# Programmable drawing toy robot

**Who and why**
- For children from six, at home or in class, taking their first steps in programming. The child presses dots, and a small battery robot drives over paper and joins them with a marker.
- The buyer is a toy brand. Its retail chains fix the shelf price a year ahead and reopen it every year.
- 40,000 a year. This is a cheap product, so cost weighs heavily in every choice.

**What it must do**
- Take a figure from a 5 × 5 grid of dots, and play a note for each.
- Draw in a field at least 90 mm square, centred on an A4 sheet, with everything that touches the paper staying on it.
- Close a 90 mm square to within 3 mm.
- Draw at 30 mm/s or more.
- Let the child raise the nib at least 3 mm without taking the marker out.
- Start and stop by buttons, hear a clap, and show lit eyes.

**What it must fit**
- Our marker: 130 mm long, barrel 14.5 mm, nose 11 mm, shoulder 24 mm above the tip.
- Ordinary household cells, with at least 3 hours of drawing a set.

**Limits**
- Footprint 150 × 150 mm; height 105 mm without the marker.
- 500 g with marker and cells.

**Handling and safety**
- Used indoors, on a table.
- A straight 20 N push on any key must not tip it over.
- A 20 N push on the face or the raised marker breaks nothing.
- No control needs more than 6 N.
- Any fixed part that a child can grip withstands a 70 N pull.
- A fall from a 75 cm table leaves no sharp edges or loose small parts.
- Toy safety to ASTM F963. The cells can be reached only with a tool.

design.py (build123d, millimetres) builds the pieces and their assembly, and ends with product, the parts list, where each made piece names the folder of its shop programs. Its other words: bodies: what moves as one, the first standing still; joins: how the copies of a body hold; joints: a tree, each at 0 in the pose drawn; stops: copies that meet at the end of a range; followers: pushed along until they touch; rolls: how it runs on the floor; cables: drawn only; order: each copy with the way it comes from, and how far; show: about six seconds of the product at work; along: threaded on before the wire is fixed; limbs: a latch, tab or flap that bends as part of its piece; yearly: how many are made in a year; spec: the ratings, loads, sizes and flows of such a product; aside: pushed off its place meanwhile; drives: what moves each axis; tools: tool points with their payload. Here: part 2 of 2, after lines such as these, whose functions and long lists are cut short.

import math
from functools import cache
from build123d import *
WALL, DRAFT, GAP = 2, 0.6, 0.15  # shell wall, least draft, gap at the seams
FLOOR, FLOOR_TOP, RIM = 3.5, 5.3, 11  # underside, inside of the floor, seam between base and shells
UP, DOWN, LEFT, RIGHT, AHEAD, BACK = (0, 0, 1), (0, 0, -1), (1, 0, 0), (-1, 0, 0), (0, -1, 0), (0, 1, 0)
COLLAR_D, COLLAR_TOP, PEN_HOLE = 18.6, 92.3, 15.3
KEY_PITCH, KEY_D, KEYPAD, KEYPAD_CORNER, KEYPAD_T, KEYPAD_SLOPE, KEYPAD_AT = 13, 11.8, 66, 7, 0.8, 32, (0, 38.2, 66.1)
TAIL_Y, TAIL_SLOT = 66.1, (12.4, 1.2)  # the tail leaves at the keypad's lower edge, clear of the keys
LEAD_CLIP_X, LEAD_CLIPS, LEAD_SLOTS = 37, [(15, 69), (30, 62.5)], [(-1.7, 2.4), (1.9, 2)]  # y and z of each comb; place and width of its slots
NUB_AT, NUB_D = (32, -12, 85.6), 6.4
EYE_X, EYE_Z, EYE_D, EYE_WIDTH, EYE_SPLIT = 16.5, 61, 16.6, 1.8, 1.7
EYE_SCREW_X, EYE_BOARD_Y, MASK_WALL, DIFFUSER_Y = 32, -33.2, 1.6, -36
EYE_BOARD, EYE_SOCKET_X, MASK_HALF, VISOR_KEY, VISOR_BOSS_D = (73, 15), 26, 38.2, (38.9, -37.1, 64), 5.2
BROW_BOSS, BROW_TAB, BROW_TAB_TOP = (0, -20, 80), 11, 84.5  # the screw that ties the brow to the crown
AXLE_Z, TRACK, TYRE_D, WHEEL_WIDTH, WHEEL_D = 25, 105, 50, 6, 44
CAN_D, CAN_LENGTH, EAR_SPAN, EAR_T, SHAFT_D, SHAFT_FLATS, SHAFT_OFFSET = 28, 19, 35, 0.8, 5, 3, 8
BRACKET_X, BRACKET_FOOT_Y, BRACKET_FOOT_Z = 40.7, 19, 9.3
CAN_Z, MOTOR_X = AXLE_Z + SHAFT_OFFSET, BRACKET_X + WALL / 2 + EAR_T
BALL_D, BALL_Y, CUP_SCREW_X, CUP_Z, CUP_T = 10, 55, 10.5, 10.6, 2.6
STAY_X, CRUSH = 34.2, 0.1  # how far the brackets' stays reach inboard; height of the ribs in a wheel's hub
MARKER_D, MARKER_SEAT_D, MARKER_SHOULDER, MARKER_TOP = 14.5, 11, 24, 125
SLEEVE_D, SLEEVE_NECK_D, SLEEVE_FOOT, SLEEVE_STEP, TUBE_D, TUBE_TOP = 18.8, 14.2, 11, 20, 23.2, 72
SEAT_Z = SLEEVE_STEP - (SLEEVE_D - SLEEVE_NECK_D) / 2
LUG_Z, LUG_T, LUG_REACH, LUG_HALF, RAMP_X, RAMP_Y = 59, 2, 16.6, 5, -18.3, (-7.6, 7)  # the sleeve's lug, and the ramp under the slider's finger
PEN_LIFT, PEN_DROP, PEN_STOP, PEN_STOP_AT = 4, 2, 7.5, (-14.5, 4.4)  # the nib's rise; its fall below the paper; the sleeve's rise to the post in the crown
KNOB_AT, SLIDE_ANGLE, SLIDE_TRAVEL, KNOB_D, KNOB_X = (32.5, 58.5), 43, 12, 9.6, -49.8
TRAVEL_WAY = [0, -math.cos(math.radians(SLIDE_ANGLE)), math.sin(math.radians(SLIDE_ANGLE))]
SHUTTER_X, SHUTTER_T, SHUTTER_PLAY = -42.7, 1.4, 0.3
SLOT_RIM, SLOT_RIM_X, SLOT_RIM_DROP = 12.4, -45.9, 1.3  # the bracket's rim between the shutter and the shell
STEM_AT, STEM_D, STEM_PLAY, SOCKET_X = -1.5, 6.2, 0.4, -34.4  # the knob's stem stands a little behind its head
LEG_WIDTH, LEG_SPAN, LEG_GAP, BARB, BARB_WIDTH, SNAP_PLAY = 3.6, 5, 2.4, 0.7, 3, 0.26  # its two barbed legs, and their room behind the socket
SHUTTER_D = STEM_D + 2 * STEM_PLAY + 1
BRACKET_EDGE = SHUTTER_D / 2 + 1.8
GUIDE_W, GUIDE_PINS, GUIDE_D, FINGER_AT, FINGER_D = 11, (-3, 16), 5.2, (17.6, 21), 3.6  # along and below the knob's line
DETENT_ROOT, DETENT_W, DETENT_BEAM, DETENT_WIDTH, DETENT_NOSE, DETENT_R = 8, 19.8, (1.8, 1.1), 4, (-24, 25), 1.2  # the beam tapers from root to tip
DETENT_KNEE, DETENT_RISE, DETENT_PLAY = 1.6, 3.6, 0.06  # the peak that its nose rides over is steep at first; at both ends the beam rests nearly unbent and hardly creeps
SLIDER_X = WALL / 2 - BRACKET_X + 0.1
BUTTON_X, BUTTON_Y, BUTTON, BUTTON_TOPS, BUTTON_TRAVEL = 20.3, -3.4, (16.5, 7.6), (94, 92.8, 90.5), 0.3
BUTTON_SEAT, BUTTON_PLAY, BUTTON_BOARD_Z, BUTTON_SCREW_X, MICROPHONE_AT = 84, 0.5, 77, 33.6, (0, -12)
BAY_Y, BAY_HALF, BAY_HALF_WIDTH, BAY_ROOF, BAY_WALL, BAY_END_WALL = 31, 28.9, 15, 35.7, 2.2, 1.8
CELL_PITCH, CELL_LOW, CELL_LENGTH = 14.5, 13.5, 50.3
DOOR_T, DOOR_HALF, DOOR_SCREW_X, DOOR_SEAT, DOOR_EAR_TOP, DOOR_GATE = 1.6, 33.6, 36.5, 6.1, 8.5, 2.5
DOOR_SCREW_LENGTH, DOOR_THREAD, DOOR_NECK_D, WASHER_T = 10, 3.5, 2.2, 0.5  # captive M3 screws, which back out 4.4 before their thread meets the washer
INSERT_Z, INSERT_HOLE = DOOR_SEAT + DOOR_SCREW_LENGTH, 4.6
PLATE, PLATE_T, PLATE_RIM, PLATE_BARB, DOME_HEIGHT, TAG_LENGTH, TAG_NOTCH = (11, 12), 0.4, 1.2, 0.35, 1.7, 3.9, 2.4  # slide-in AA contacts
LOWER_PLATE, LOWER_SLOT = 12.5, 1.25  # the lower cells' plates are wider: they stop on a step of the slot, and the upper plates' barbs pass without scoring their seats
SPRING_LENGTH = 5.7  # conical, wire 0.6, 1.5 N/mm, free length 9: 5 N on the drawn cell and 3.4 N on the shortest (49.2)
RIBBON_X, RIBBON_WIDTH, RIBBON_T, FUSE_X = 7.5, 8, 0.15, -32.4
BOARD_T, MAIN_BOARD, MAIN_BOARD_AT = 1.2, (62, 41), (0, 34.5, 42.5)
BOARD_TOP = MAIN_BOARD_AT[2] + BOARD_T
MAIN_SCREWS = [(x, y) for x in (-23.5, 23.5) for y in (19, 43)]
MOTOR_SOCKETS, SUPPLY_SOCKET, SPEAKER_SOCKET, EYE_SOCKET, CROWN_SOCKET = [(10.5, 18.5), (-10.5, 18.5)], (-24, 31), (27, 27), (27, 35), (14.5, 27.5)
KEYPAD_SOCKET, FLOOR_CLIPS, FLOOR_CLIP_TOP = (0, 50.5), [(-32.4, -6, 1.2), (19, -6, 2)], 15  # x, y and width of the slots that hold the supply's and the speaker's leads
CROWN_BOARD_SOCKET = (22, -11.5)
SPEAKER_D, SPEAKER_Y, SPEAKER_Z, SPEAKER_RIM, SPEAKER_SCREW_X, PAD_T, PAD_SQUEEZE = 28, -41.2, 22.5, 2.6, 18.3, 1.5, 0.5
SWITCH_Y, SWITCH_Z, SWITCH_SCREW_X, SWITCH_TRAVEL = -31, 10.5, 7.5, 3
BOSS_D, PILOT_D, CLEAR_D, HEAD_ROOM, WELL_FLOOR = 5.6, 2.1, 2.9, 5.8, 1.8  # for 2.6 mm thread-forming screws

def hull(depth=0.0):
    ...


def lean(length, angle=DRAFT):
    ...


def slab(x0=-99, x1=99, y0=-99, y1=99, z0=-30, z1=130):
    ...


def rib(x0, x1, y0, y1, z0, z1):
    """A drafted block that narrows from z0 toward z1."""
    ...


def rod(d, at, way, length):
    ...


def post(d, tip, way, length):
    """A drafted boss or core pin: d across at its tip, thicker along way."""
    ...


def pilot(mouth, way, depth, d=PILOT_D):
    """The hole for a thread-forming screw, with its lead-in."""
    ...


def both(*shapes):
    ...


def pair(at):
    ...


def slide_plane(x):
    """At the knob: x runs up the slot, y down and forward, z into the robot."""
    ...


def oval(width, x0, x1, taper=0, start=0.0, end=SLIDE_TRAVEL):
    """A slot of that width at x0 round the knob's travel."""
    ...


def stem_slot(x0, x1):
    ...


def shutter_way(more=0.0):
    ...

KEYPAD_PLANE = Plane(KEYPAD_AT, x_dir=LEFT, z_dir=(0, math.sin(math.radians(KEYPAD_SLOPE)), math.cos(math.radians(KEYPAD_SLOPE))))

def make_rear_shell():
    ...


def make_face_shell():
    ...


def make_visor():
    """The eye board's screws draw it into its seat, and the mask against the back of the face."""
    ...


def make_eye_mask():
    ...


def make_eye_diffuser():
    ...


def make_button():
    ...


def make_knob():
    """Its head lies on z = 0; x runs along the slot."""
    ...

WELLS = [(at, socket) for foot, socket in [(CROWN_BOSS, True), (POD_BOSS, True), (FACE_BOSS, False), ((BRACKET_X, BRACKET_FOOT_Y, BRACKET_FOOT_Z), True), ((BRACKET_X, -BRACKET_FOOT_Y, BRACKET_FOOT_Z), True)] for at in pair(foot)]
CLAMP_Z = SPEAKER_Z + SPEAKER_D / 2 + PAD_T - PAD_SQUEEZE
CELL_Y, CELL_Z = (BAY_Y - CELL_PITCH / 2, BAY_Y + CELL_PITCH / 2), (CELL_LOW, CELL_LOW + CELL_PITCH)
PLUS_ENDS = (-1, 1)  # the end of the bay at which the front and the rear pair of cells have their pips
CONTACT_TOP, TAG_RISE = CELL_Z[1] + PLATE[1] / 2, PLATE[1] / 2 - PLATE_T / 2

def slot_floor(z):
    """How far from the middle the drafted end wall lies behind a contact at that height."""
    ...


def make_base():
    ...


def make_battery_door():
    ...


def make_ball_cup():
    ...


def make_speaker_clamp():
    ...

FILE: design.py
# ---------------------------------------------------------------- drive and pen lift
def bracket(side, shoulder):
    """A motor's plate on two feet; shoulder: the corners (y, z) of its top, from the rear."""
    x, inward = side * BRACKET_X, (-side, 0, 0)
    with BuildPart() as plate:
        with BuildSketch(Plane.YZ.offset(x)):
            outline = Polygon((-23, RIM), (23, RIM), *shoulder, (-11, 53.5), (-23, 38), align=None)
            fillet(outline.vertices().filter_by(lambda v: v.Y > RIM + 1), 3)
        extrude(amount=WALL / 2, both=True)
        for y in (-1, 1):
            add(post(6.1, (side * STAY_X, y * EAR_SPAN / 2, CAN_Z), (side, 0, 0), 6))
            add(rod(BOSS_D, (x, y * BRACKET_FOOT_Y, BRACKET_FOOT_Z), UP, 8.4))
            with BuildSketch(Plane((0, y * BRACKET_FOOT_Y, BRACKET_FOOT_Z))):  # a stay from the foot to the ear's boss
                Polygon(*[(x, -0.9), (x, 0.9), (side * STAY_X, 0.8), (side * STAY_X, -0.8)][::side], align=None)
            extrude(amount=CAN_Z - BRACKET_FOOT_Z)
            add(pilot((x + side * WALL / 2, y * EAR_SPAN / 2, CAN_Z), inward, 8, 2.35), mode=Mode.SUBTRACT)
            add(pilot((x, y * BRACKET_FOOT_Y, BRACKET_FOOT_Z), UP, 7), mode=Mode.SUBTRACT)
        with BuildSketch(Plane.YZ.offset(x)):
            with Locations((0, CAN_Z)):
                Circle(CAN_D / 2 + 0.15)
                RectangleRounded(15.2, 17.4, 0.5, align=(Align.CENTER, Align.MIN))
        extrude(amount=WALL, both=True, mode=Mode.SUBTRACT)
    return plate.part


def make_left_motor_bracket():
    return bracket(1, [(23, 38), (11, 53.5)])


def make_right_motor_bracket():
    face, (s, w) = slide_plane(WALL / 2 - BRACKET_X), DETENT_NOSE
    corners = [face.from_local_coords(p) for p in [(s - 2.5, w + 3.5), (s - 2.5, w - 5), (GUIDE_PINS[0] - 9, BRACKET_EDGE), (GUIDE_PINS[1] + 6, BRACKET_EDGE)]]
    with BuildPart() as plate:
        add(bracket(-1, [(23, 19), *((p.Y, p.Z) for p in corners), (0, 53.5)]))
        for pin in GUIDE_PINS:  # the slider runs on these two greased bosses, which are also its stops
            at = face.from_local_coords((pin, GUIDE_W))
            add([rod(GUIDE_D, at, LEFT, WALL + 0.3), post(GUIDE_D, at - Vector(WALL + 2.6, 0, 0), LEFT, 3)])
            add(pilot(at + Vector(WALL + 0.3, 0, 0), RIGHT, 7.2), mode=Mode.SUBTRACT)
        # a rim round the knob's stem, which reaches over the shutter
        rim = oval(SLOT_RIM, -BRACKET_X, SLOT_RIM_X, start=-0.2, end=SLIDE_TRAVEL - 0.5).translate(face.y_dir * SLOT_RIM_DROP)
        add((rim & hull(WALL + 0.4)) - stem_slot(-50, -40) - shutter_way())
        # the detent's peak, which is greased: 45 degrees where the nose rests, 27 toward the top
        touch, knee = (DETENT_R + DETENT_PLAY) * math.sqrt(2), DETENT_R - DETENT_KNEE
        flank = [(touch - DETENT_R, DETENT_R), (touch - knee, knee)]
        ridge = [*((s + a, w + b) for a, b in flank), (s + SLIDE_TRAVEL / 2, w + DETENT_R - DETENT_RISE), *((s + SLIDE_TRAVEL - a, w + b) for a, b in flank[::-1])]
        with BuildSketch(face):
            Polygon(*ridge, (s + SLIDE_TRAVEL - 2, w + 2.4), (s + SLIDE_TRAVEL / 2, w - 0.4), (s + 2, w + 2.4), align=None)
        extrude(amount=DETENT_WIDTH + 0.1, taper=DRAFT)
    return plate.part


def slider_socket(more=0.0):
    x, y = LEG_WIDTH / 2 + 0.075 + more, LEG_SPAN / 2 + 0.075 + more
    return rib(STEM_AT - x, STEM_AT + x, -y, y, SHUTTER_X - SLIDER_X, SOCKET_X - SLIDER_X)


def make_slider():
    """Drawn flat: x runs up the slot, z into the robot."""
    first, last, top, rail = GUIDE_PINS[0] - SLIDE_TRAVEL, GUIDE_PINS[1], SHUTTER_D / 2, GUIDE_W + 5.6
    (s, w), (nose_s, nose_w), (thick, thin), shutter_z = FINGER_AT, DETENT_NOSE, DETENT_BEAM, SHUTTER_X - SLIDER_X
    with BuildPart() as slider:
        with BuildSketch():
            outline = Polygon((first - 6, top), (last - 1, top), (last + 5.6, top + 4), (last + 5.6, w + 2.8), (s - 3, w + 2.8), (DETENT_ROOT + 3.5, DETENT_W + thick),
                              (DETENT_ROOT, DETENT_W + thick), (DETENT_ROOT, rail), (first - 6, rail), align=None)
            fillet(outline.vertices().filter_by(lambda v: v.X > last + 1 or v.X < first), 2)
            with Locations(((first + last) / 2, GUIDE_W)):
                SlotOverall(last - first + GUIDE_D, GUIDE_D + 0.3, mode=Mode.SUBTRACT)
        extrude(amount=WALL)
        # the detent: a tapered beam whose nose must ride over the bracket's peak between the two ends; at the knob about 1.7 N greased and 4.7 N dry
        with BuildSketch():
            under, back = DETENT_W + thick, nose_s - DETENT_R
            beam = Polygon((DETENT_ROOT + 3, rail - 1.4), (DETENT_ROOT + 3, under), (nose_s + DETENT_R, under), (nose_s + DETENT_R, nose_w), (back, nose_w), (back, under - thin),
                           (DETENT_ROOT, DETENT_W), (DETENT_ROOT, rail - 1.4), align=None)
            fillet(beam.vertices().filter_by(lambda v: rail < v.Y < nose_w - 1 and v.X < DETENT_ROOT + 1), 0.8)
            with Locations(DETENT_NOSE):
                Circle(DETENT_R)
        extrude(amount=DETENT_WIDTH, taper=DRAFT)
        # the shutter that closes the knob's slot, on a web
        with BuildSketch(Plane.XY.offset(shutter_z)):
            with Locations((STEM_AT, 0)):
                SlotCenterToCenter(2 * SLIDE_TRAVEL, SHUTTER_D)
        extrude(amount=SHUTTER_T)
        with BuildSketch(Plane.YZ.offset(STEM_AT)):
            Polygon((top - 0.8, shutter_z), (top + 0.8, shutter_z), (top + 0.9, WALL), (top - 0.7, WALL), align=None)
        extrude(amount=SLIDE_TRAVEL - 1, both=True)
        add(post(SHUTTER_D + 0.3, (STEM_AT, 0, SOCKET_X - SLIDER_X), DOWN, SOCKET_X - SHUTTER_X - SHUTTER_T))  # socket for the knob's legs
        add(slider_socket(), mode=Mode.SUBTRACT)
        reach = -SLIDER_X - TUBE_D / 2 - 0.9
        add(post(FINGER_D, (s, w, reach), DOWN, reach - WALL))  # finger under the sleeve's lug; the base's ramp carries it when the marker is leant on
    return slider.part


def sleeve_bore():
    """Radius and height, from the foot up: the guide of the marker's nose, the seat for its shoulder and the long bore."""
    nose, bore, seat, top = MARKER_SEAT_D / 2 + 0.08, MARKER_D / 2 + 0.1, MARKER_SHOULDER - PEN_DROP, LUG_Z + LUG_T
    rise = lean(top - seat)
    return [(nose, SLEEVE_FOOT), (nose + lean(seat - SLEEVE_FOOT), seat - 0.6), (nose + 0.6, seat), (bore, seat), (bore + rise, top - 1), (bore + rise + 1, top)]


def make_pen_sleeve():
    """The marker is dropped in and stands on the paper by its own weight; the seat meets its shoulder only to lift it."""
    neck, r, top = SLEEVE_NECK_D / 2, SLEEVE_D / 2, LUG_Z + LUG_T
    with BuildPart() as sleeve:
        with BuildSketch(Plane.XY.offset(LUG_Z)):
            with Locations((-LUG_REACH, 0)):
                RectangleRounded(LUG_REACH - r + 2, 2 * LUG_HALF, 1, align=(Align.MIN, Align.CENTER))
        extrude(amount=LUG_T)
        add(turned((0, SLEEVE_FOOT), (neck - 0.6, SLEEVE_FOOT), (neck - 0.1, SLEEVE_FOOT + 0.5), (neck, SEAT_Z), (r, SLEEVE_STEP), (r + lean(top - SLEEVE_STEP), top), (0, top)))
        add(turned((0, SLEEVE_FOOT), *sleeve_bore(), (0, top)), mode=Mode.SUBTRACT)
    return sleeve.part


HUB_START = MOTOR_X + 4 - TRACK / 2


def make_wheel():
    """About z, which points outboard."""
    r, w = WHEEL_D / 2, WHEEL_WIDTH / 2
    with BuildPart() as wheel:
        with BuildSketch(Plane.XZ):
            Polygon((0, HUB_START), (4.1, HUB_START), (4.2, -0.9), (r - 1.7, -0.9), (r - 1.6, -w), (r - 0.3, -w), (r, 0.3 - w), (r, -1), (r + 1, -0.7), (r + 1, 0.7),
                    (r, 1), (r, w - 0.3), (r - 0.3, w), (r - 1.6, w), (r - 1.7, 0.9), (0, 0.9), align=None)
        revolve(axis=Axis.Z)
        with BuildSketch(Plane.XY.offset(HUB_START)):  # grips the shaft's flats
            Circle(SHAFT_D / 2)
            Rectangle(SHAFT_FLATS, SHAFT_D, mode=Mode.INTERSECT)
        extrude(amount=9, mode=Mode.SUBTRACT)
        chamfer(wheel.faces().sort_by(Axis.Z)[0].inner_wires()[0].edges(), 0.3)
        with BuildSketch(Plane.XY.offset(HUB_START + 1)):  # crush ribs
            with GridLocations(SHAFT_FLATS + 1.2 - 2 * CRUSH, 2, 2, 2):
                Circle(0.6)
        extrude(amount=-HUB_START - 0.1)
        with PolarLocations(13, 5):
            Hole(4)
    return wheel.part


def make_tyre():
    r, w = WHEEL_D / 2 - 0.5, WHEEL_WIDTH / 2  # drawn as moulded: on the wheel it is stretched to 0.9 more across
    with BuildPart() as tyre:
        with BuildSketch(Plane.XZ):
            with BuildLine():
                Polyline((r + 2.3, w), (r, w), (r, 1), (r + 1, 0.7), (r + 1, -0.7), (r, -1), (r, -w), (r + 2.3, -w))
                ThreePointArc((r + 2.3, -w), (TYRE_D / 2, 0), (r + 2.3, w))
            make_face()
        revolve(axis=Axis.Z)
    return tyre.part


# ---------------------------------------------------------------- battery fittings
def contact(poles, tag=False, width=PLATE[0]):
    """A plate on z = 0 with turned-up, barbed edges; y points away from the door and z to the cells. poles: place and sign of each dome or spring."""
    half, high = max(x for x, _ in poles) + width / 2, PLATE[1] / 2
    with BuildPart() as plate:
        with BuildSketch():
            edge = [(half + PLATE_BARB, -high), (half, 2 - high), (half, high - 1), (half - 0.5, high)]
            Polygon(*edge, *((-x, y) for x, y in edge[::-1]), align=None)
        extrude(amount=PLATE_T)
        add(both(slab(half - PLATE_T, half, -high, high - 2, PLATE_T, PLATE_RIM)))
        for x, sign in poles:
            if sign > 0:
                add(turned((0, 0), (2.5, 0), (1.5, DOME_HEIGHT), (0, DOME_HEIGHT)).translate((x, 0, 0)))
                add(turned((0, 0), (2, 0), (1.25, DOME_HEIGHT - PLATE_T), (0, DOME_HEIGHT - PLATE_T)).translate((x, 0, 0)), mode=Mode.SUBTRACT)
            else:
                add(turned((3.4, PLATE_T), (4, PLATE_T), (2.3, SPRING_LENGTH), (1.7, SPRING_LENGTH)).translate((x, 0, 0)))
        if tag:
            add(slab(-1, 1, high - PLATE_T, high, -TAG_LENGTH, 0))
    return plate.part


def make_link_contact():
    return contact([(-CELL_PITCH / 2, 1), (CELL_PITCH / 2, -1)])


def make_plus_contact():
    return contact([(0, 1)], tag=True)


def make_minus_contact():
    return contact([(0, -1)], tag=True)


def make_lower_link_contact():
    return contact([(-CELL_PITCH / 2, 1), (CELL_PITCH / 2, -1)], width=LOWER_PLATE)


def make_lower_plus_contact():
    return contact([(0, 1)], tag=True, width=LOWER_PLATE)


def make_lower_minus_contact():
    return contact([(0, -1)], tag=True, width=LOWER_PLATE)


def make_fuse():
    """Its two leads lie on the tags of the upper front and the lower rear contact."""
    middle = Vector(FUSE_X, BAY_Y, sum(CELL_Z) / 2 + TAG_RISE)
    with BuildPart() as fuse:
        add(rod(7.4, middle + Vector(1.4, 0, 0), RIGHT, 2.8))
        for y, z, out in ((CELL_Y[0], CELL_Z[1], 1), (CELL_Y[1], CELL_Z[0], -1)):
            knee = Vector(FUSE_X + 0.3, BAY_Y - 1.5 * out, z + TAG_RISE + PLATE_T / 2 + 0.25)
            add(rod(0.5, knee, (0, 0, -out), abs(knee.Z - middle.Z) - 2))
            add(rod(0.5, knee + Vector(0, 0.4 * out, 0), (0, -out, 0), abs(y - knee.Y) + 1.4))
    return fuse.part


def make_ribbon():
    """Stuck to the bay's rear wall, it lies round the cells and pulls them out."""
    wall = lambda z: BAY_HALF_WIDTH - lean(z - FLOOR - DOOR_T)
    low, top = FLOOR + DOOR_T + 0.5, BAY_ROOF - 0.2
    way = lambda t: [(wall(8) - t, 8), (wall(top - 3) - t, top - 3), (wall(top) - 3, top - t), (3 - wall(top), top - t), (t - wall(top - 3), top - 3), (t - wall(low + 3), low + 3), (3 - wall(low), low + t), (5, low + t)]
    with BuildPart() as ribbon:
        with BuildSketch(Plane.YZ.offset(RIBBON_X)):
            Polygon(*((BAY_Y + y, z) for y, z in way(0) + way(RIBBON_T)[::-1]), align=None)
        extrude(amount=RIBBON_WIDTH / 2, both=True)
    return ribbon.part


# ---------------------------------------------------------------- boards
def make_main_board():
    with BuildPart() as board:
        with BuildSketch():
            RectangleRounded(*MAIN_BOARD, 2)
            with Locations([(x, y - MAIN_BOARD_AT[1]) for x, y in MAIN_SCREWS]):
                Circle(CLEAR_D / 2, mode=Mode.SUBTRACT)
        extrude(amount=BOARD_T)
    return board.part


def make_eye_board():
    with BuildPart() as board:
        with BuildSketch():
            SlotOverall(*EYE_BOARD)
            with Locations((EYE_X, 0), (-EYE_X, 0)):
                RectangleRounded(EYE_D + 3, EYE_D + 3, 2)
            fillet(vertices().filter_by(lambda v: abs(v.X) < EYE_X + EYE_D / 2 + 2 and abs(abs(v.Y) - EYE_BOARD[1] / 2) < 0.01), 0.2)
            with Locations((EYE_SCREW_X, 0), (-EYE_SCREW_X, 0)):
                Circle(CLEAR_D / 2, mode=Mode.SUBTRACT)
        extrude(amount=BOARD_T)
    return board.part


def make_button_board():
    with BuildPart() as board:
        with BuildSketch():
            outline = Polygon((-37.2, -9), (-30, -16), (30, -16), (37.2, -9), (37.2, 1.5), (-37.2, 1.5), align=None)
            fillet(outline.vertices(), 1.5)
            SlotCenterPoint((0, 2), (0, 0), PEN_HOLE + 1, mode=Mode.SUBTRACT)
            with Locations((BUTTON_SCREW_X, BUTTON_Y), (-BUTTON_SCREW_X, BUTTON_Y)):
                Circle(CLEAR_D / 2, mode=Mode.SUBTRACT)
        extrude(amount=BOARD_T)
    return board.part


# ---------------------------------------------------------------- bought parts
def turned(*profile):
    with BuildPart() as part:
        with BuildSketch(Plane.XZ):
            Polygon(*profile, align=None)
        revolve(axis=Axis.Z)
    return part.part


def make_tapping_screw(d, length, head=1.9):
    r, rim, high = d / 2, round(head * d, 1) / 2, 0.83 * d
    return turned((0, -length), (0.1 * d, -length), (r, 0.8 * d - length), (r, 0), (rim, 0), (rim, 0.35 * high if head > 2 else 0.58 * high), (0.63 * d, high), (0, high))


def make_door_screw():
    tip, neck = -DOOR_SCREW_LENGTH, DOOR_NECK_D / 2
    return turned((0, tip), (1.15, tip), (1.5, tip + 0.35), (1.5, tip + DOOR_THREAD), (neck, tip + DOOR_THREAD), (neck, 0), (2.8, 0), (2.8, 1.1), (1.6, 2.4), (0, 2.4))


def make_retaining_washer():
    return turned((DOOR_NECK_D / 2 + 0.05, 0), (3, 0), (3, WASHER_T), (DOOR_NECK_D / 2 + 0.05, WASHER_T))


def make_insert():
    return turned((1.5, -4), (2, -4), (2, 0), (1.5, 0))


def make_foam_pad():
    with BuildPart() as pad:
        Box(10, SPEAKER_RIM - 0.2, PAD_T, align=(Align.CENTER, Align.CENTER, Align.MAX))
    return pad.part


def make_cell():
    return turned((0, 0), (6.75, 0), (7.15, 0.5), (7.15, 48.6), (6.75, 49.1), (2.55, 49.1), (2.55, CELL_LENGTH), (0, CELL_LENGTH))


def make_ball():
    with BuildPart() as ball:
        Sphere(BALL_D / 2)
    return ball.part


def make_motor():
    """The shaft points along z from the front face at z = 0; the can lies toward +y."""
    with BuildPart() as motor:
        with BuildSketch():
            with Locations((0, SHAFT_OFFSET)):
                Circle(CAN_D / 2)
        extrude(amount=-CAN_LENGTH)
        with BuildSketch():
            with Locations((0, SHAFT_OFFSET)):
                SlotCenterToCenter(EAR_SPAN, 7)
                with GridLocations(EAR_SPAN, 0, 2, 1):
                    Circle(2.1, mode=Mode.SUBTRACT)
        extrude(amount=-EAR_T)
        add(slab(-7.3, 7.3, SHAFT_OFFSET, SHAFT_OFFSET + 17, -17, -0.5))  # cover of the lead
        add(rod(9, (0, 0, 0), UP, 1.5))
        add(rod(SHAFT_D + 0.06, (0, 0, -4), UP, 6), mode=Mode.SUBTRACT)
    return motor.part


def make_motor_shaft():
    with BuildPart() as shaft:
        add(rod(SHAFT_D, (0, 0, -4), UP, 14))
        add(both(slab(SHAFT_FLATS / 2, 5, -5, 5, 4, 11)), mode=Mode.SUBTRACT)
    return shaft.part


def make_marker():
    return turned((0, 5), (2.6, 5), (MARKER_SEAT_D / 2, 11), (MARKER_SEAT_D / 2, MARKER_SHOULDER), (MARKER_D / 2, MARKER_SHOULDER), (MARKER_D / 2, MARKER_TOP),
                  (MARKER_D / 2 - 1, MARKER_TOP), (MARKER_D / 2 - 1, 26), (0, 26))


def make_marker_nib():
    return turned((0, 0), (0.4, 0), (1.8, 3.5), (1.8, 5), (0, 5))


def make_marker_plug():
    r = MARKER_D / 2
    with BuildPart() as plug:
        add(turned((0, -5), (r - 1, -5), (r - 1, 0), (r, 0), (r, 1), (5.9, 1), (5.7, 5), (4.6, 5), (4.6, 1), (0, 1)))
        with Locations((0, 0, 3.5)), PolarLocations(6, 8):
            Box(0.9, 1.1, 4, mode=Mode.SUBTRACT)
    return plug.part


def make_keypad():
    with BuildPart() as keypad:
        with BuildSketch():
            RectangleRounded(KEYPAD, KEYPAD, KEYPAD_CORNER)
        extrude(amount=KEYPAD_T)
        for d, z, rise in ((KEY_D, KEYPAD_T, 0.5), (3.6, KEYPAD_T + 0.5, 0.25)):  # embossed keys, each with a pip
            with Locations((0, 0, z)), GridLocations(KEY_PITCH, KEY_PITCH, 5, 5):
                Cone(d / 2, d / 2 - rise / 2, rise, align=(Align.CENTER, Align.CENTER, Align.MIN))
    return keypad.part


def make_speaker():
    r, t = SPEAKER_D / 2, SPEAKER_RIM / 2
    return turned((0, t - 1), (r - 2, t - 0.3), (r - 2, t), (r, t), (r, -t), (r - 3, -t), (7, -t - 1), (7, -t - 2.6), (0, -t - 2.6))


def make_power_switch():
    with BuildPart() as switch:
        Box(19.6, 5.7, 0.5, align=(Align.CENTER, Align.CENTER, Align.MIN))
        Box(10.4, 5.7, 5.5, align=(Align.CENTER, Align.CENTER, Align.MIN))
        with GridLocations(2 * SWITCH_SCREW_X, 0, 2, 1):
            Hole(1.2)
        with Locations((0, 0, 5.5)), GridLocations(3, 0, 3, 1):
            Box(0.5, 1.6, 3, align=(Align.CENTER, Align.CENTER, Align.MIN))
        add([slab(-3, 3, -1.55, 1.55, 0, 0.5), slab(-4.5, 4.5, -2.05, 2.05, 0.5, 3.1)], mode=Mode.SUBTRACT)
    return switch.part


def make_power_switch_knob():
    with BuildPart() as knob:
        add([slab(-1.5, 1.5, -1.5, 1.5, -8, 0.55), slab(-3, 3, -2, 2, 0.55, 3.05)])
    return knob.part


def make_tact_switch():
    with BuildPart() as switch:
        Box(6, 6, 3.5, align=(Align.CENTER, Align.CENTER, Align.MIN))
        add(rod(3.6, (0, 0, 2 - BUTTON_TRAVEL), UP, 3), mode=Mode.SUBTRACT)
    return switch.part


def make_tact_plunger():
    return turned((0, 2), (1.75, 2), (1.75, 5), (0, 5))


def make_microphone():
    return turned((0, 0), (3, 0), (3, 2.7), (0, 2.7))


def make_socket(length, width, height):
    """A keyed socket with its plug in it."""
    with BuildPart() as socket:
        Box(length, width, height - 2, align=(Align.CENTER, Align.CENTER, Align.MIN))
        Box(length - 0.6, width - 1.4, height, align=(Align.CENTER, Align.CENTER, Align.MIN))
        add(slab(-0.6, 0.6, width / 2 - 0.5, width, 2, height), mode=Mode.SUBTRACT)
    return socket.part


def facing(at, way, x_dir=None):
    return Location(Plane(at, x_dir=x_dir, z_dir=way))


if __name__ == "__main__":
    motor, shaft, wheel, tyre, button = make_motor(), make_motor_shaft(), make_wheel(), make_tyre(), make_button()
    long_screw, short_screw, motor_screw, switch_screw = (make_tapping_screw(*size) for size in ((2.6, 8), (2.6, 6.5), (2.9, 8), (2.2, 5)))
    guide_screw, door_screw, washer, insert, cell = make_tapping_screw(2.6, 6.5, head=3), make_door_screw(), make_retaining_washer(), make_insert(), make_cell()
    tact, plunger = make_tact_switch(), make_tact_plunger()
    motor_socket, small_socket, crown_socket = make_socket(14.9, 5.8, 9.8), make_socket(5.9, 4.5, 8), make_socket(9.9, 4.5, 8)
    on_axle = lambda x: [facing((side * x, 0, AXLE_Z), (side, 0, 0), (0, side, 0)) for side in (1, -1)]
    on_board = lambda at, turn=0: Pos(*at, BOARD_TOP) * Rot(0, 0, turn)
    under_buttons = [Pos(*at) for at in pair((BUTTON_X, BUTTON_Y, BUTTON_BOARD_Z))]
    guide_heads = [slide_plane(SLIDER_X + WALL + 0.2).from_local_coords((s, GUIDE_W)) for s in GUIDE_PINS]
    cell_ways = [(y, z, way) for z in CELL_Z[::-1] for y, way in zip(CELL_Y, PLUS_ENDS)]
    in_slot = lambda end, y, z: facing((end * slot_floor(z), y, z), (-end, 0, -lean(1)), (0, -end, 0))
    assembly = Compound(children=[
        Pos() * make_base(),  # Base-1
        Pos() * make_face_shell(),  # Face shell-1
        Pos() * make_visor(),  # Visor-1
        Pos() * make_eye_mask(),  # Eye mask-1
        Pos() * make_eye_diffuser(),  # Eye diffuser-1
        facing((0, EYE_BOARD_Y + BOARD_T, EYE_Z), AHEAD, LEFT) * make_eye_board(),  # Eye board-1
        Pos() * button,  # Red button-1
        Pos(0, 2 * BUTTON_Y) * Rot(0, 0, 180) * button,  # Green button-1
        Pos(0, 0, BUTTON_BOARD_Z - BOARD_T) * make_button_board(),  # Button board-1
        *[place * tact for place in under_buttons],  # Tact switch
        *[place * plunger for place in under_buttons],  # Tact plunger

        Pos(*MICROPHONE_AT, BUTTON_BOARD_Z) * make_microphone(),  # Microphone-1
        Location(KEYPAD_PLANE) * make_keypad(),  # Keypad-1
        Location(slide_plane(SLIDER_X)) * make_slider(),  # Slider-1
        facing((KNOB_X, *KNOB_AT), RIGHT, TRAVEL_WAY) * make_knob(),  # Knob-1
        Pos() * make_pen_sleeve(),  # Pen sleeve-1
        Pos() * make_marker(),  # Marker-1
        Pos() * make_marker_nib(),  # Marker nib-1
        Pos(0, 0, MARKER_TOP) * make_marker_plug(),  # Marker plug-1
        Pos() * make_left_motor_bracket(),  # Left motor bracket-1
        Pos() * make_right_motor_bracket(),  # Right motor bracket-1
        *[place * motor for place in on_axle(MOTOR_X)],  # Motor
        *[place * shaft for place in on_axle(MOTOR_X)],  # Motor shaft
        *[place * wheel for place in on_axle(TRACK / 2)],  # Wheel
        *[place * tyre for place in on_axle(TRACK / 2)],  # Tyre
        Pos(0, BALL_Y, BALL_D / 2) * make_ball(),  # Ball-1
        Pos() * make_ball_cup(),  # Ball cup-1
        facing((0, SPEAKER_Y, SPEAKER_Z), AHEAD) * make_speaker(),  # Speaker-1
        Pos() * make_speaker_clamp(),  # Speaker clamp-1
        Pos(0, SPEAKER_Y, CLAMP_Z) * make_foam_pad(),  # Foam pad-1
        Pos(0, SWITCH_Y, SWITCH_Z) * make_power_switch(),  # Power switch-1
        Pos(-SWITCH_TRAVEL / 2, SWITCH_Y, SWITCH_Z) * make_power_switch_knob(),  # Power switch knob-1
        Pos(*MAIN_BOARD_AT) * make_main_board(),  # Main board-1
        *[on_board(at) * motor_socket for at in MOTOR_SOCKETS],  # Motor socket
        *[on_board(at, 90) * small_socket for at in (SUPPLY_SOCKET, SPEAKER_SOCKET, EYE_SOCKET)],  # Two-way socket
        facing((EYE_SOCKET_X, EYE_BOARD_Y + BOARD_T, EYE_Z), BACK, UP) * small_socket,  # Two-way socket-4
        on_board(CROWN_SOCKET) * crown_socket,  # Four-way socket-1
        facing((*CROWN_BOARD_SOCKET, BUTTON_BOARD_Z - BOARD_T), DOWN, LEFT) * crown_socket,  # Four-way socket-2
        on_board(KEYPAD_SOCKET) * make_socket(13, 3.4, 5),  # Keypad socket-1
        in_slot(1, BAY_Y, CELL_Z[1]) * make_link_contact(),  # Link contact-1
        in_slot(-1, CELL_Y[0], CELL_Z[1]) * make_plus_contact(),  # Plus contact-1
        in_slot(-1, CELL_Y[1], CELL_Z[1]) * make_minus_contact(),  # Minus contact-1
        in_slot(1, BAY_Y, CELL_Z[0]) * make_lower_link_contact(),  # Lower link contact-1
        in_slot(-1, CELL_Y[0], CELL_Z[0]) * make_lower_plus_contact(),  # Lower plus contact-1
        in_slot(-1, CELL_Y[1], CELL_Z[0]) * make_lower_minus_contact(),  # Lower minus contact-1
        Pos() * make_fuse(),  # Fuse-1
        Pos() * make_ribbon(),  # Pull ribbon-1
        *[facing((way * (slot_floor(z) - DOME_HEIGHT - CELL_LENGTH), y, z), (way, 0, 0)) * cell for y, z, way in cell_ways],  # Cell
        Pos() * make_battery_door(),  # Battery door-1
        Pos() * make_rear_shell(),  # Rear shell-1
        *[Pos(*at) * insert for at in pair((DOOR_SCREW_X, BAY_Y, INSERT_Z))],  # Door insert
        *[facing(at, DOWN) * door_screw for at in pair((DOOR_SCREW_X, BAY_Y, DOOR_SEAT))],  # Door screw
        *[Pos(*at) * washer for at in pair((DOOR_SCREW_X, BAY_Y, DOOR_SEAT + DOOR_T))],  # Retaining washer
        *[facing((x, y, z - WELL_FLOOR), DOWN) * long_screw for (x, y, z), _ in WELLS],  # Base screw
        *[Pos(x, y, BOARD_TOP) * short_screw for x, y in MAIN_SCREWS],  # Board screw
        *[facing(at, DOWN) * short_screw for at in pair((BUTTON_SCREW_X, BUTTON_Y, BUTTON_BOARD_Z - BOARD_T))],  # Board screw
        *[facing(at, BACK) * long_screw for at in pair((EYE_SCREW_X, EYE_BOARD_Y + BOARD_T, EYE_Z))],  # Visor screw
        facing(Vector(BROW_BOSS) - Vector(0, 0, 1.6), DOWN) * long_screw,  # Brow screw-1
        *[Pos(*at) * long_screw for at in pair((CUP_SCREW_X, BALL_Y, CUP_Z + CUP_T)) + pair((SPEAKER_SCREW_X, SPEAKER_Y, CLAMP_Z + 1.6))],  # Clamp screw
        *[facing((side * MOTOR_X, y * EAR_SPAN / 2, CAN_Z), (side, 0, 0)) * motor_screw for side in (1, -1) for y in (1, -1)],  # Motor screw
        *[Pos(*at) * switch_screw for at in pair((SWITCH_SCREW_X, SWITCH_Y, SWITCH_Z + 0.5))],  # Switch screw
        *[facing(at, LEFT) * guide_screw for at in guide_heads],  # Slider screw
    ])

GREY, GREEN, WHITE, BLACK = "#7f8c94 plastic", "#9ccb12 plastic", "#ececee plastic", "#111111 plastic"
BOARD_GREEN = "#1d6b35 plastic"
MOTOR = "28BYJ-48 geared stepper motor 5 V 64:1, ordered with a 55 mm lead"
MARKER = "felt-tip marker 14.5 x 130"
TACT = "tact switch 6 x 6 x 5, 1.6 N, 12 V 50 mA"
SWITCH = "panel slide switch, two ways, holes 15 apart, knob 8 long, 30 V 1 A"
UPPER_CONTACTS, LOWER_CONTACTS = ["Link contact-1", "Plus contact-1", "Minus contact-1"], ["Lower link contact-1", "Lower plus contact-1", "Lower minus contact-1"]


def made(folder, material, finish, **more):
    return {"folder": folder, "material": material, "finish": finish, **more}


def bought(name, finish, material, grams, **more):
    return {"bought": name, "finish": finish, "material": material, "grams": grams, **more}


def copies(name, *numbers):
    return [f"{name}-{n}" for n in numbers]


def put(names, way, travel):
    return {"put": [names] if isinstance(names, str) else names, "from": list(way), "travel": travel}


def first(name):
    return {"put": [name]}


def drive_group(side, n, way):
    return [first(f"{side} motor bracket-1"), put([f"Motor-{n}", f"Motor shaft-{n}"], way, 30), put(copies("Motor screw", 2 * n - 1, 2 * n), way, 12),
            {"group": f"{side} wheel", "steps": [first(f"Wheel-{n}"), put(f"Tyre-{n}", way, 10)]}, put(f"@{side} wheel", way, 12)]


def slide(name, at, axis, travel, **more):
    return {"name": name, "type": "slide", "on": "body", "moves": name, "at": list(at), "axis": list(axis), "range": travel, **more}


def lead(d, colour, *way):
    return {"d": d, "finish": f"{colour} plastic", "through": [["body", list(at), list(heading)] for at, heading in way]}


def bundle(colours, *way):
    """Wires of 1 mm that run side by side round one way."""
    radius, side, before, frames = 0.5 / math.sin(math.pi / len(colours)), Vector(LEFT), Vector(way[0][1]), []
    for at, heading in way:
        along = Vector(heading).normalized()
        side, before = side - (before + along) * (side.dot(along) / (1 + before.dot(along))), along
        frames.append((Vector(at), heading, side, along.cross(side)))
    turns = [2 * math.pi * n / len(colours) for n in range(len(colours))]
    return [lead(1, colour, *((at + (u * math.cos(a) + v * math.sin(a)) * radius, heading) for at, heading, u, v in frames)) for colour, a in zip(colours, turns)]


def motor_lead(side):
    x, y = MOTOR_SOCKETS[side < 0]
    return bundle(["blue", "pink", "yellow", "orange", "red"], ((side * 27, 7.3, 48.5), BACK), ((side * 26, 15.5, 55), UP), ((side * 18.5, 17.5, 63), (-side, 0.15, 0)), ((x, y, 55.5), DOWN), ((x, y, BOARD_TOP + 9.8), DOWN))


def into_plug(rise, socket):
    """Up at the first place, and over in a half circle into the main board's plug at the second."""
    a, b = Vector(*rise, PLUG_TOP), Vector(*socket, PLUG_TOP)
    return (a, UP), ((a + b) / 2 + Vector(UP) * (b - a).length / 2, b - a), (b, DOWN)


def top_lead(colours, slot, start, socket, rise):
    """From the top's boards through its two combs, then in a loop beside the battery bay that lets the top be laid back."""
    x = LEAD_CLIP_X + LEAD_SLOTS[slot][0]
    loop = [((x - 0.6, 48.5, 44), DOWN), ((x - 0.6, 49, 27), DOWN), ((x - 0.6, 43, 21), AHEAD), ((x - 0.6, 37, 27), UP)]
    return bundle(colours, *start, *(((x, y, z + 2.5), (0, 1, -0.25)) for y, z in LEAD_CLIPS), *loop, *into_plug(rise, socket))


PLUG_TOP, TAG_X, (LOWER_TAG_Z, UPPER_TAG_Z) = BOARD_TOP + 8, -BAY_HALF - TAG_LENGTH + 0.8, (z + TAG_RISE for z in CELL_Z)
(SUPPLY_X, SUPPLY_Y, _), (SPEAKER_X, SPEAKER_CLIP_Y, _) = FLOOR_CLIPS

product = {
    "name": "Programmable drawing toy robot",
    "yearly": 40000,
    "pieces": {
        "Base": made("base", "ABS", GREEN),
        "Rear shell": made("rear_shell", "ABS", GREY),
        "Face shell": made("face_shell", "ABS", WHITE),
        "Visor": made("visor", "PC", "#0c0c0c clear plastic"),
        "Eye mask": made("eye_mask", "ABS", "#050505 plastic"),
        "Eye diffuser": made("eye_diffuser", "PC", "#6cff28 plastic"),
        "Red button": made("button", "ABS", "#e8261c plastic"),
        "Green button": made("button", "ABS", GREEN),
        "Knob": made("knob", "acetal (POM)", WHITE),
        "Slider": made("slider", "acetal (POM)", GREY),
        "Pen sleeve": made("pen_sleeve", "acetal (POM)", WHITE),
        "Left motor bracket": made("left_motor_bracket", "ABS", GREY),
        "Right motor bracket": made("right_motor_bracket", "ABS", GREY),
        "Wheel": made("wheel", "acetal (POM)", WHITE),
        "Tyre": made("tyre", "TPE", "black rubber"),
        "Ball cup": made("ball_cup", "acetal (POM)", WHITE),
        "Speaker clamp": made("speaker_clamp", "ABS", GREY),
        "Battery door": made("battery_door", "ABS", GREEN),
        "Main board": made("main_board", "FR4", BOARD_GREEN),
        "Eye board": made("eye_board", "FR4", BOARD_GREEN),
        "Button board": made("button_board", "FR4", BOARD_GREEN),
        "Motor": bought(MOTOR, "zinc steel", "steel", 34),
        "Motor shaft": bought(MOTOR, "brass", "brass", 1.5),
        "Marker": bought(MARKER, "#0a96e6 plastic", "PP", 10),
        "Marker nib": bought(MARKER, "#0a4ea0 plastic", "felt", 0.1),
        "Marker plug": bought(MARKER, BLACK, "PP", 1),
        "Keypad": bought("membrane keypad 5 x 5, 13 mm pitch, self-adhesive, 10-way tail, 24 V 30 mA", "#1c1c1e plastic", "PET", 5),
        "Speaker": bought("speaker 28 mm 8 ohm 0.5 W", BLACK, "steel", 5),
        "Microphone": bought("electret microphone 6 x 2.7, 3 V", "aluminium", "aluminium", 0.3),
        "Tact switch": bought(TACT, BLACK, "PA6", 0.25),
        "Tact plunger": bought(TACT, BLACK, "PA6", 0.05),
        "Power switch": bought(SWITCH, "zinc steel", "steel", 1.2),
        "Power switch knob": bought(SWITCH, BLACK, "PA6", 0.2),
        "Motor socket": bought("JST XH 5-way socket with plug, 3 A", WHITE, "PA6", 0.8),
        "Two-way socket": bought("JST PH 2-way socket with plug, 2 A", WHITE, "PA6", 0.2),
        "Four-way socket": bought("JST PH 4-way socket with plug, 2 A", WHITE, "PA6", 0.4),
        "Keypad socket": bought("flat cable socket 10-way 1.0 mm, upright", WHITE, "PA6", 0.3),
        "Ball": {"bought": "BALL 10"},
        "Cell": {"bought": "CELL AA", "grams": 23},
        "Link contact": bought("AA slide-in double contact 25.5 x 12, dome and conical spring 1.5 N/mm, free length 9", "nickel", "spring steel", 1.3, flexible=True),
        "Plus contact": bought("AA slide-in contact 11 x 12, dome, solder tag", "nickel", "spring steel", 0.5, flexible=True),
        "Minus contact": bought("AA slide-in contact 11 x 12, conical spring 1.5 N/mm, free length 9, solder tag", "nickel", "spring steel", 0.7, flexible=True),
        "Lower link contact": bought("AA slide-in double contact 27 x 12, dome and conical spring 1.5 N/mm, free length 9", "nickel", "spring steel", 1.3, flexible=True),
        "Lower plus contact": bought("AA slide-in contact 12.5 x 12, dome, solder tag", "nickel", "spring steel", 0.5, flexible=True),
        "Lower minus contact": bought("AA slide-in contact 12.5 x 12, conical spring 1.5 N/mm, free length 9, solder tag", "nickel", "spring steel", 0.7, flexible=True),
        "Fuse": bought("resettable PTC fuse, radial leads, 16 V, holds 0.75 A, trips at 1.3 A, 0.2 ohm", "#e0b030 plastic", "copper", 0.3),
        "Pull ribbon": bought("polyester ribbon 8 x 100, self-adhesive end", "red fabric", "fabric", 0.1, flexible=True),
        "Foam pad": bought("self-adhesive foam pad 10 x 2.4 x 1.5", "black foam", "foam", 0.01),
        "Door insert": {"bought": "INSERT M3x4"},
        "Door screw": bought("captive pan head screw M3 x 10, neck 2.2, thread 3.5 long", "zinc steel", "steel", 0.7,
                             threads=[{"male": True, "d": 3, "pitch": 0.5, "from": [0, 0, DOOR_THREAD - DOOR_SCREW_LENGTH], "to": [0, 0, -DOOR_SCREW_LENGTH]}]),
        "Retaining washer": bought("nylon retaining washer for M3, 2.3 x 6 x 0.5", WHITE, "PA6", 0.02, flexible=True),
        "Base screw": {"bought": "TAPPING 2.6x8"},
        "Board screw": {"bought": "TAPPING 2.6x6.5"},
        "Visor screw": {"bought": "TAPPING 2.6x8", "finish": "blackened steel"},
        "Brow screw": {"bought": "TAPPING 2.6x8"},
        "Clamp screw": {"bought": "TAPPING 2.6x8"},
        "Motor screw": {"bought": "TAPPING 2.9x8"},
        "Switch screw": {"bought": "TAPPING 2.2x5"},
        "Slider screw": bought("washer-head screw for plastics 2.6 x 6.5", "zinc steel", "steel", 0.5, threads=[{"male": True, "d": 2.6, "pitch": -1.1, "from": [0, 0, 0], "to": [0, 0, -6.5]}]),
    },
    "bodies": {
        "body": ["Base-1"],
        "left wheel": ["Motor shaft-1", "Wheel-1", "Tyre-1"],
        "right wheel": ["Motor shaft-2", "Wheel-2", "Tyre-2"],
        "ball": ["Ball-1"],
        "slider": ["Slider-1", "Knob-1"],
        "sleeve": ["Pen sleeve-1"],
        "pen": ["Marker-1", "Marker nib-1", "Marker plug-1"],
        "red button": ["Red button-1", "Tact plunger-1"],
        "green button": ["Green button-1", "Tact plunger-2"],
        "switch knob": ["Power switch knob-1"],
    },
    "joins": [
        *[[name, "Base-1", "press"] for name in copies("Door insert", 1, 2)],  # melted in with a hot tip
        *[[name, "Base-1", "press"] for name in UPPER_CONTACTS + LOWER_CONTACTS],
        ["Fuse-1", "Plus contact-1", "solder"], ["Fuse-1", "Lower minus contact-1", "solder"],
        *[[f"Wheel-{n}", f"Motor shaft-{n}", "press"] for n in (1, 2)],
        *[[f"Wheel-{n}", f"Tyre-{n}", "press"] for n in (1, 2)],  # stretched over the wheel's ridge
        ["Knob-1", "Slider-1", "snap"],
        ["Keypad-1", "Rear shell-1", "glue"], ["Foam pad-1", "Speaker clamp-1", "glue"], ["Pull ribbon-1", "Base-1", "glue"],  # by their own adhesive backs
        *[[name, "Main board-1", "solder"] for name in copies("Motor socket", 1, 2) + copies("Two-way socket", 1, 2, 3) + ["Four-way socket-1", "Keypad socket-1"]],
        *[[name, "Button board-1", "solder"] for name in copies("Tact switch", 1, 2) + ["Microphone-1", "Four-way socket-2"]],
        ["Two-way socket-4", "Eye board-1", "solder"],
    ],
    "joints": [
        *[{"name": name, "type": "hinge", "on": "body", "moves": name, "at": [side * TRACK / 2, 0, AXLE_Z], "axis": [1, 0, 0]} for name, side in (("left wheel", 1), ("right wheel", -1))],
        {"name": "ball", "type": "ball", "on": "body", "moves": "ball", "at": [0, BALL_Y, BALL_D / 2], "axis": [0, 0, 1]},
        slide("slider", (SLIDER_X, *KNOB_AT), TRAVEL_WAY, [0, SLIDE_TRAVEL], holds_by=["Slider-1", "Right motor bracket-1"]),
        slide("sleeve", (0, 0, SLEEVE_STEP), UP, [0, PEN_STOP]),
        slide("pen", (0, 0, MARKER_SHOULDER), UP, [0, COLLAR_TOP], comes_out=True),  # the marker can also turn, and off the paper it sinks 2 mm onto the sleeve's seat
        # A button only rests on its plunger, which doesn't follow it up through the play above
        slide("red button", (BUTTON_X, BUTTON_Y, BUTTON_SEAT), DOWN, [-BUTTON_PLAY, BUTTON_TRAVEL], holds_by=["Tact plunger-1", "Tact switch-1"]),
        slide("green button", (-BUTTON_X, BUTTON_Y, BUTTON_SEAT), DOWN, [-BUTTON_PLAY, BUTTON_TRAVEL], holds_by=["Tact plunger-2", "Tact switch-2"]),
        slide("switch knob", (0, SWITCH_Y, SWITCH_Z), LEFT, [0, SWITCH_TRAVEL], holds_by=["Power switch knob-1", "Power switch-1"]),  # on at 0
    ],
    "stops": [
        *[{"joint": "slider", "at": at, "between": ["Slider-1", "Right motor bracket-1"]} for at in (0, SLIDE_TRAVEL)],
        {"joint": "sleeve", "at": 0, "between": ["Pen sleeve-1", "Base-1"]}, {"joint": "sleeve", "at": PEN_STOP, "between": ["Pen sleeve-1", "Rear shell-1"]},
        *[{"joint": "switch knob", "at": at, "between": ["Power switch knob-1", "Power switch-1"]} for at in (0, SWITCH_TRAVEL)],
        *[stop for n, name in ((1, "Red button"), (2, "Green button")) for stop in ({"joint": name.lower(), "at": -BUTTON_PLAY, "between": [f"{name}-1", "Rear shell-1"]},
                                                                                    {"joint": name.lower(), "at": BUTTON_TRAVEL, "between": [f"Tact plunger-{n}", f"Tact switch-{n}"]})],
    ],
    "limbs": [{"name": "detent", "of": "Slider-1", "box": [[DETENT_NOSE[0] - 2, DETENT_W - 1, -0.5], [DETENT_ROOT - 0.8, DETENT_NOSE[1] + 2, DETENT_WIDTH + 0.5]],
               "at": list(slide_plane(SLIDER_X).from_local_coords((DETENT_ROOT - 0.8, DETENT_W + DETENT_BEAM[0] / 2, DETENT_WIDTH / 2))), "axis": list(LEFT), "range": [0, 7]}],
    "followers": [{"joint": "sleeve", "between": ["Pen sleeve-1", "Slider-1"], "toward": -1}, {"joint": "pen", "between": ["Marker-1", "Pen sleeve-1"], "toward": -1},
                  {"joint": "detent", "between": ["detent", "Right motor bracket-1"], "toward": -1}],
    "rolls": {"along": list(AHEAD), "wheels": [["left wheel", "Tyre-1"], ["right wheel", "Tyre-2"]]},
    "drives": [{"joint": name, "by": [f"Motor-{n}", f"Motor shaft-{n}"], "rated": 0.03, "peak": 0.034, "speed": 90} for n, name in ((1, "left wheel"), (2, "right wheel"))],
    "tools": [{"on": "Pen sleeve-1", "at": [0, 0, 0], "payload_kg": 0.015}],
    # Rails: 6 V (4.4 to 6.4; 0.65 A at most) from four AA cells, with the resettable fuse as the link in their middle, so that it guards every lead. The red lead runs
    # through the slide switch to the main board, where a MOSFET guards against a wrong pole; the black lead returns to the cells.
    # 3.3 V (30 mA) from a low-dropout regulator for the controller, which measures the cells, switches the microphone's filtered supply, and sleeps at 15 uA until a key is pressed.
    # Steppers: two coils on, each from a MOSFET of its own by their five-wire leads; 100 mA a coil, held there by pulsing on fresh cells, and 94 mA (0.032 N m) at 1.2 V a cell.
    # They count steps and have no encoder or brake.
    # Speaker and eye lamps: one transistor each, by the yellow and green twin leads. Crown buttons and microphone: controller inputs, by the four-wire lead.
    # Keypad: five rows and five columns by its flat tail. The red button stops the steppers in firmware; the slide switch cuts everything.
    "cables": [
        *motor_lead(1), *motor_lead(-1),
        lead(1.2, "red", ((TAG_X, CELL_Y[0], LOWER_TAG_Z), AHEAD), ((SUPPLY_X, 12, 11.5), AHEAD), ((SUPPLY_X, SUPPLY_Y, 11), AHEAD), ((-29, -19, 12), (0.6, -0.8, 0.1)), ((-14, SWITCH_Y, 18), LEFT), ((-3.25, SWITCH_Y, 18), LEFT)),
        lead(1.2, "red", ((0, SWITCH_Y, SWITCH_Z + 8.5), UP), ((-6, SWITCH_Y, 25), RIGHT), ((-27, -22, 16), (-0.6, 0.8, -0.3)), ((SUPPLY_X, SUPPLY_Y, 12.5), BACK), ((SUPPLY_X, 8, 13.2), BACK), ((SUPPLY_X, 16.5, 22), UP),
             ((SUPPLY_X, 17.5, 42), UP), *into_plug((-31, 19), (SUPPLY_SOCKET[0], SUPPLY_SOCKET[1] - 1))),
        lead(1.2, "black", ((TAG_X, CELL_Y[1], UPPER_TAG_Z), UP), ((SUPPLY_X, CELL_Y[1], 43), UP), *into_plug((-31, 40), (SUPPLY_SOCKET[0], SUPPLY_SOCKET[1] + 1))),
        *bundle(["yellow", "black"], ((0, SPEAKER_Y + 3.9, SPEAKER_Z + 4), BACK), ((8, -29.5, 25), LEFT), ((SPEAKER_X, -19, 15), (0, 1, -0.4)), ((SPEAKER_X, SPEAKER_CLIP_Y, 12), BACK), ((SPEAKER_X, 10.5, 28), UP),
                ((SPEAKER_X, 10.5, 41), UP), *into_plug((21, 16.5), SPEAKER_SOCKET)),
        *top_lead(["red", "grey", "white", "black"], 0, [((*CROWN_BOARD_SOCKET, BUTTON_BOARD_Z - BOARD_T - 8), DOWN), ((25.5, -6, 61.5), (0.5, 0.85, 0))], CROWN_SOCKET, (32.5, 42)),
        *top_lead(["green", "black"], 1, [((EYE_SOCKET_X, EYE_BOARD_Y + BOARD_T + 8, EYE_Z), BACK), ((34, -8, 62), (0.45, 0.85, 0.15))], EYE_SOCKET, (38, 35)),
        lead(0.3, "white", ((0, TAIL_Y, 48.6), DOWN), ((0, TAIL_Y, 43), DOWN), ((0, 62, 21), (0, -0.25, -1)), ((0, 56, 16.5), AHEAD), ((0, 50.5, 22), UP), ((0, 50.5, 33), UP), ((0, 57, 42), UP), ((0, 54, 51.5), (0, -0.85, 0.53)),
             ((0, 41.5, 59.5), (0, -0.85, 0.53)), ((0, 38.5, 59), (0, -0.53, -0.85)), ((0, 39.5, 56), (0, 0.85, -0.53)), ((0, 47.5, 52.5), (0, 0.9, -0.4)), ((*KEYPAD_SOCKET, BOARD_TOP + 5), DOWN)),
    ],
    "order": [
        first("Base-1"), put(copies("Door insert", 1, 2), UP, 10),
        put(UPPER_CONTACTS, DOWN, 36), put(LOWER_CONTACTS, DOWN, 36), put("Fuse-1", (-1, 0, 1), 8), put("Pull ribbon-1", DOWN, 36),
        put(["Power switch-1", "Power switch knob-1"], UP, 14), put(copies("Switch screw", 1, 2), UP, 10),
        put("Ball-1", UP, 14), put("Ball cup-1", UP, 8), put(copies("Clamp screw", 1, 2), UP, 10),
        put("Speaker-1", UP, 32), {"group": "clamp", "steps": [first("Speaker clamp-1"), put("Foam pad-1", DOWN, 5)]}, put("@clamp", UP, 6), put(copies("Clamp screw", 3, 4), UP, 10),
        {"group": "left drive", "steps": drive_group("Left", 1, LEFT)}, put("@left drive", UP, 70),
        {"group": "right drive", "steps": [*drive_group("Right", 2, RIGHT), put("Slider-1", LEFT, 8), put(copies("Slider screw", 1, 2), LEFT, 8)]}, put("@right drive", UP, 70),
        put(copies("Base screw", 7, 8, 9, 10), DOWN, 16),
        {"group": "controller", "steps": [first("Main board-1"), put(copies("Motor socket", 1, 2) + copies("Two-way socket", 1, 2, 3) + ["Four-way socket-1", "Keypad socket-1"], UP, 6)]},
        put("@controller", UP, 30), put(copies("Board screw", 1, 2, 3, 4), UP, 10), put("Pen sleeve-1", UP, 64),
        # Leads are soldered as their parts go in. The top's three leads are plugged in while it lies on its tail behind the base; it is lowered with the slider up
        {"group": "top", "steps": [
            first("Rear shell-1"), put(["Red button-1", "Green button-1"], DOWN, 85),
            {"group": "crown board", "steps": [first("Button board-1"), put(copies("Tact switch", 1, 2) + copies("Tact plunger", 1, 2) + ["Microphone-1"], UP, 6), put("Four-way socket-2", DOWN, 6)]},
            put("@crown board", DOWN, 75), put(copies("Board screw", 5, 6), DOWN, 10), put("Keypad-1", KEYPAD_PLANE.z_dir, 8),
            {"group": "face", "steps": [
                first("Face shell-1"), put("Visor-1", AHEAD, 30), put("Eye mask-1", BACK, 45), put("Eye diffuser-1", BACK, 42),
                {"group": "eye lamps", "steps": [first("Eye board-1"), put("Two-way socket-4", BACK, 6)]}, put("@eye lamps", BACK, 25), put(copies("Visor screw", 1, 2), BACK, 12)]},
            put("@face", AHEAD, 40), put("Brow screw-1", DOWN, 10)]},
        {**put("@top", UP, 80), "aside": {"Slider-1": [SLIDE_TRAVEL * v for v in TRAVEL_WAY], "Pen sleeve-1": [0, 0, PEN_STOP - 1]}},
        put(copies("Base screw", 1, 2, 3, 4, 5, 6), DOWN, 75), put("Knob-1", RIGHT, 18),
        *[put(name, DOWN, 35) for name in copies("Cell", 1, 2, 3, 4)],
        {"group": "door", "steps": [first("Battery door-1"), put(copies("Door screw", 1, 2), DOWN, 14), put(copies("Retaining washer", 1, 2), UP, 10)]}, put("@door", DOWN, 14),
        put(["Marker-1", "Marker nib-1", "Marker plug-1"], UP, 95),
    ],
    "show": [
        {"move": {"slider": SLIDE_TRAVEL}, "seconds": 0.7}, {"move": {"slider": 0, "green button": BUTTON_TRAVEL}, "seconds": 0.7}, {"light": True, "seconds": 0.3},
        {"move": {"roll": 90, "green button": 0}, "seconds": 2.4, "steady": True}, {"move": {"roll": 30}, "seconds": 1.6, "steady": True}, {"move": {"slider": SLIDE_TRAVEL}, "seconds": 0.7},
    ],
    "spec": {"grams": 450, "volts": 6, "watts": 3, "size": [130, 128, 130],
             "work": [{"drive": "slider", "by": "finger", "out": "pen", "travel": PEN_LIFT, "newtons": 0.2}],
             "loads": [{"on": "Keypad-1", "newtons": 20, "way": list(-KEYPAD_PLANE.z_dir), "at": list(KEYPAD_AT)},
                       {"on": "Face shell-1", "newtons": 70, "way": list(AHEAD), "at": list(NUB_AT)}]},  # the tension test for toys
}
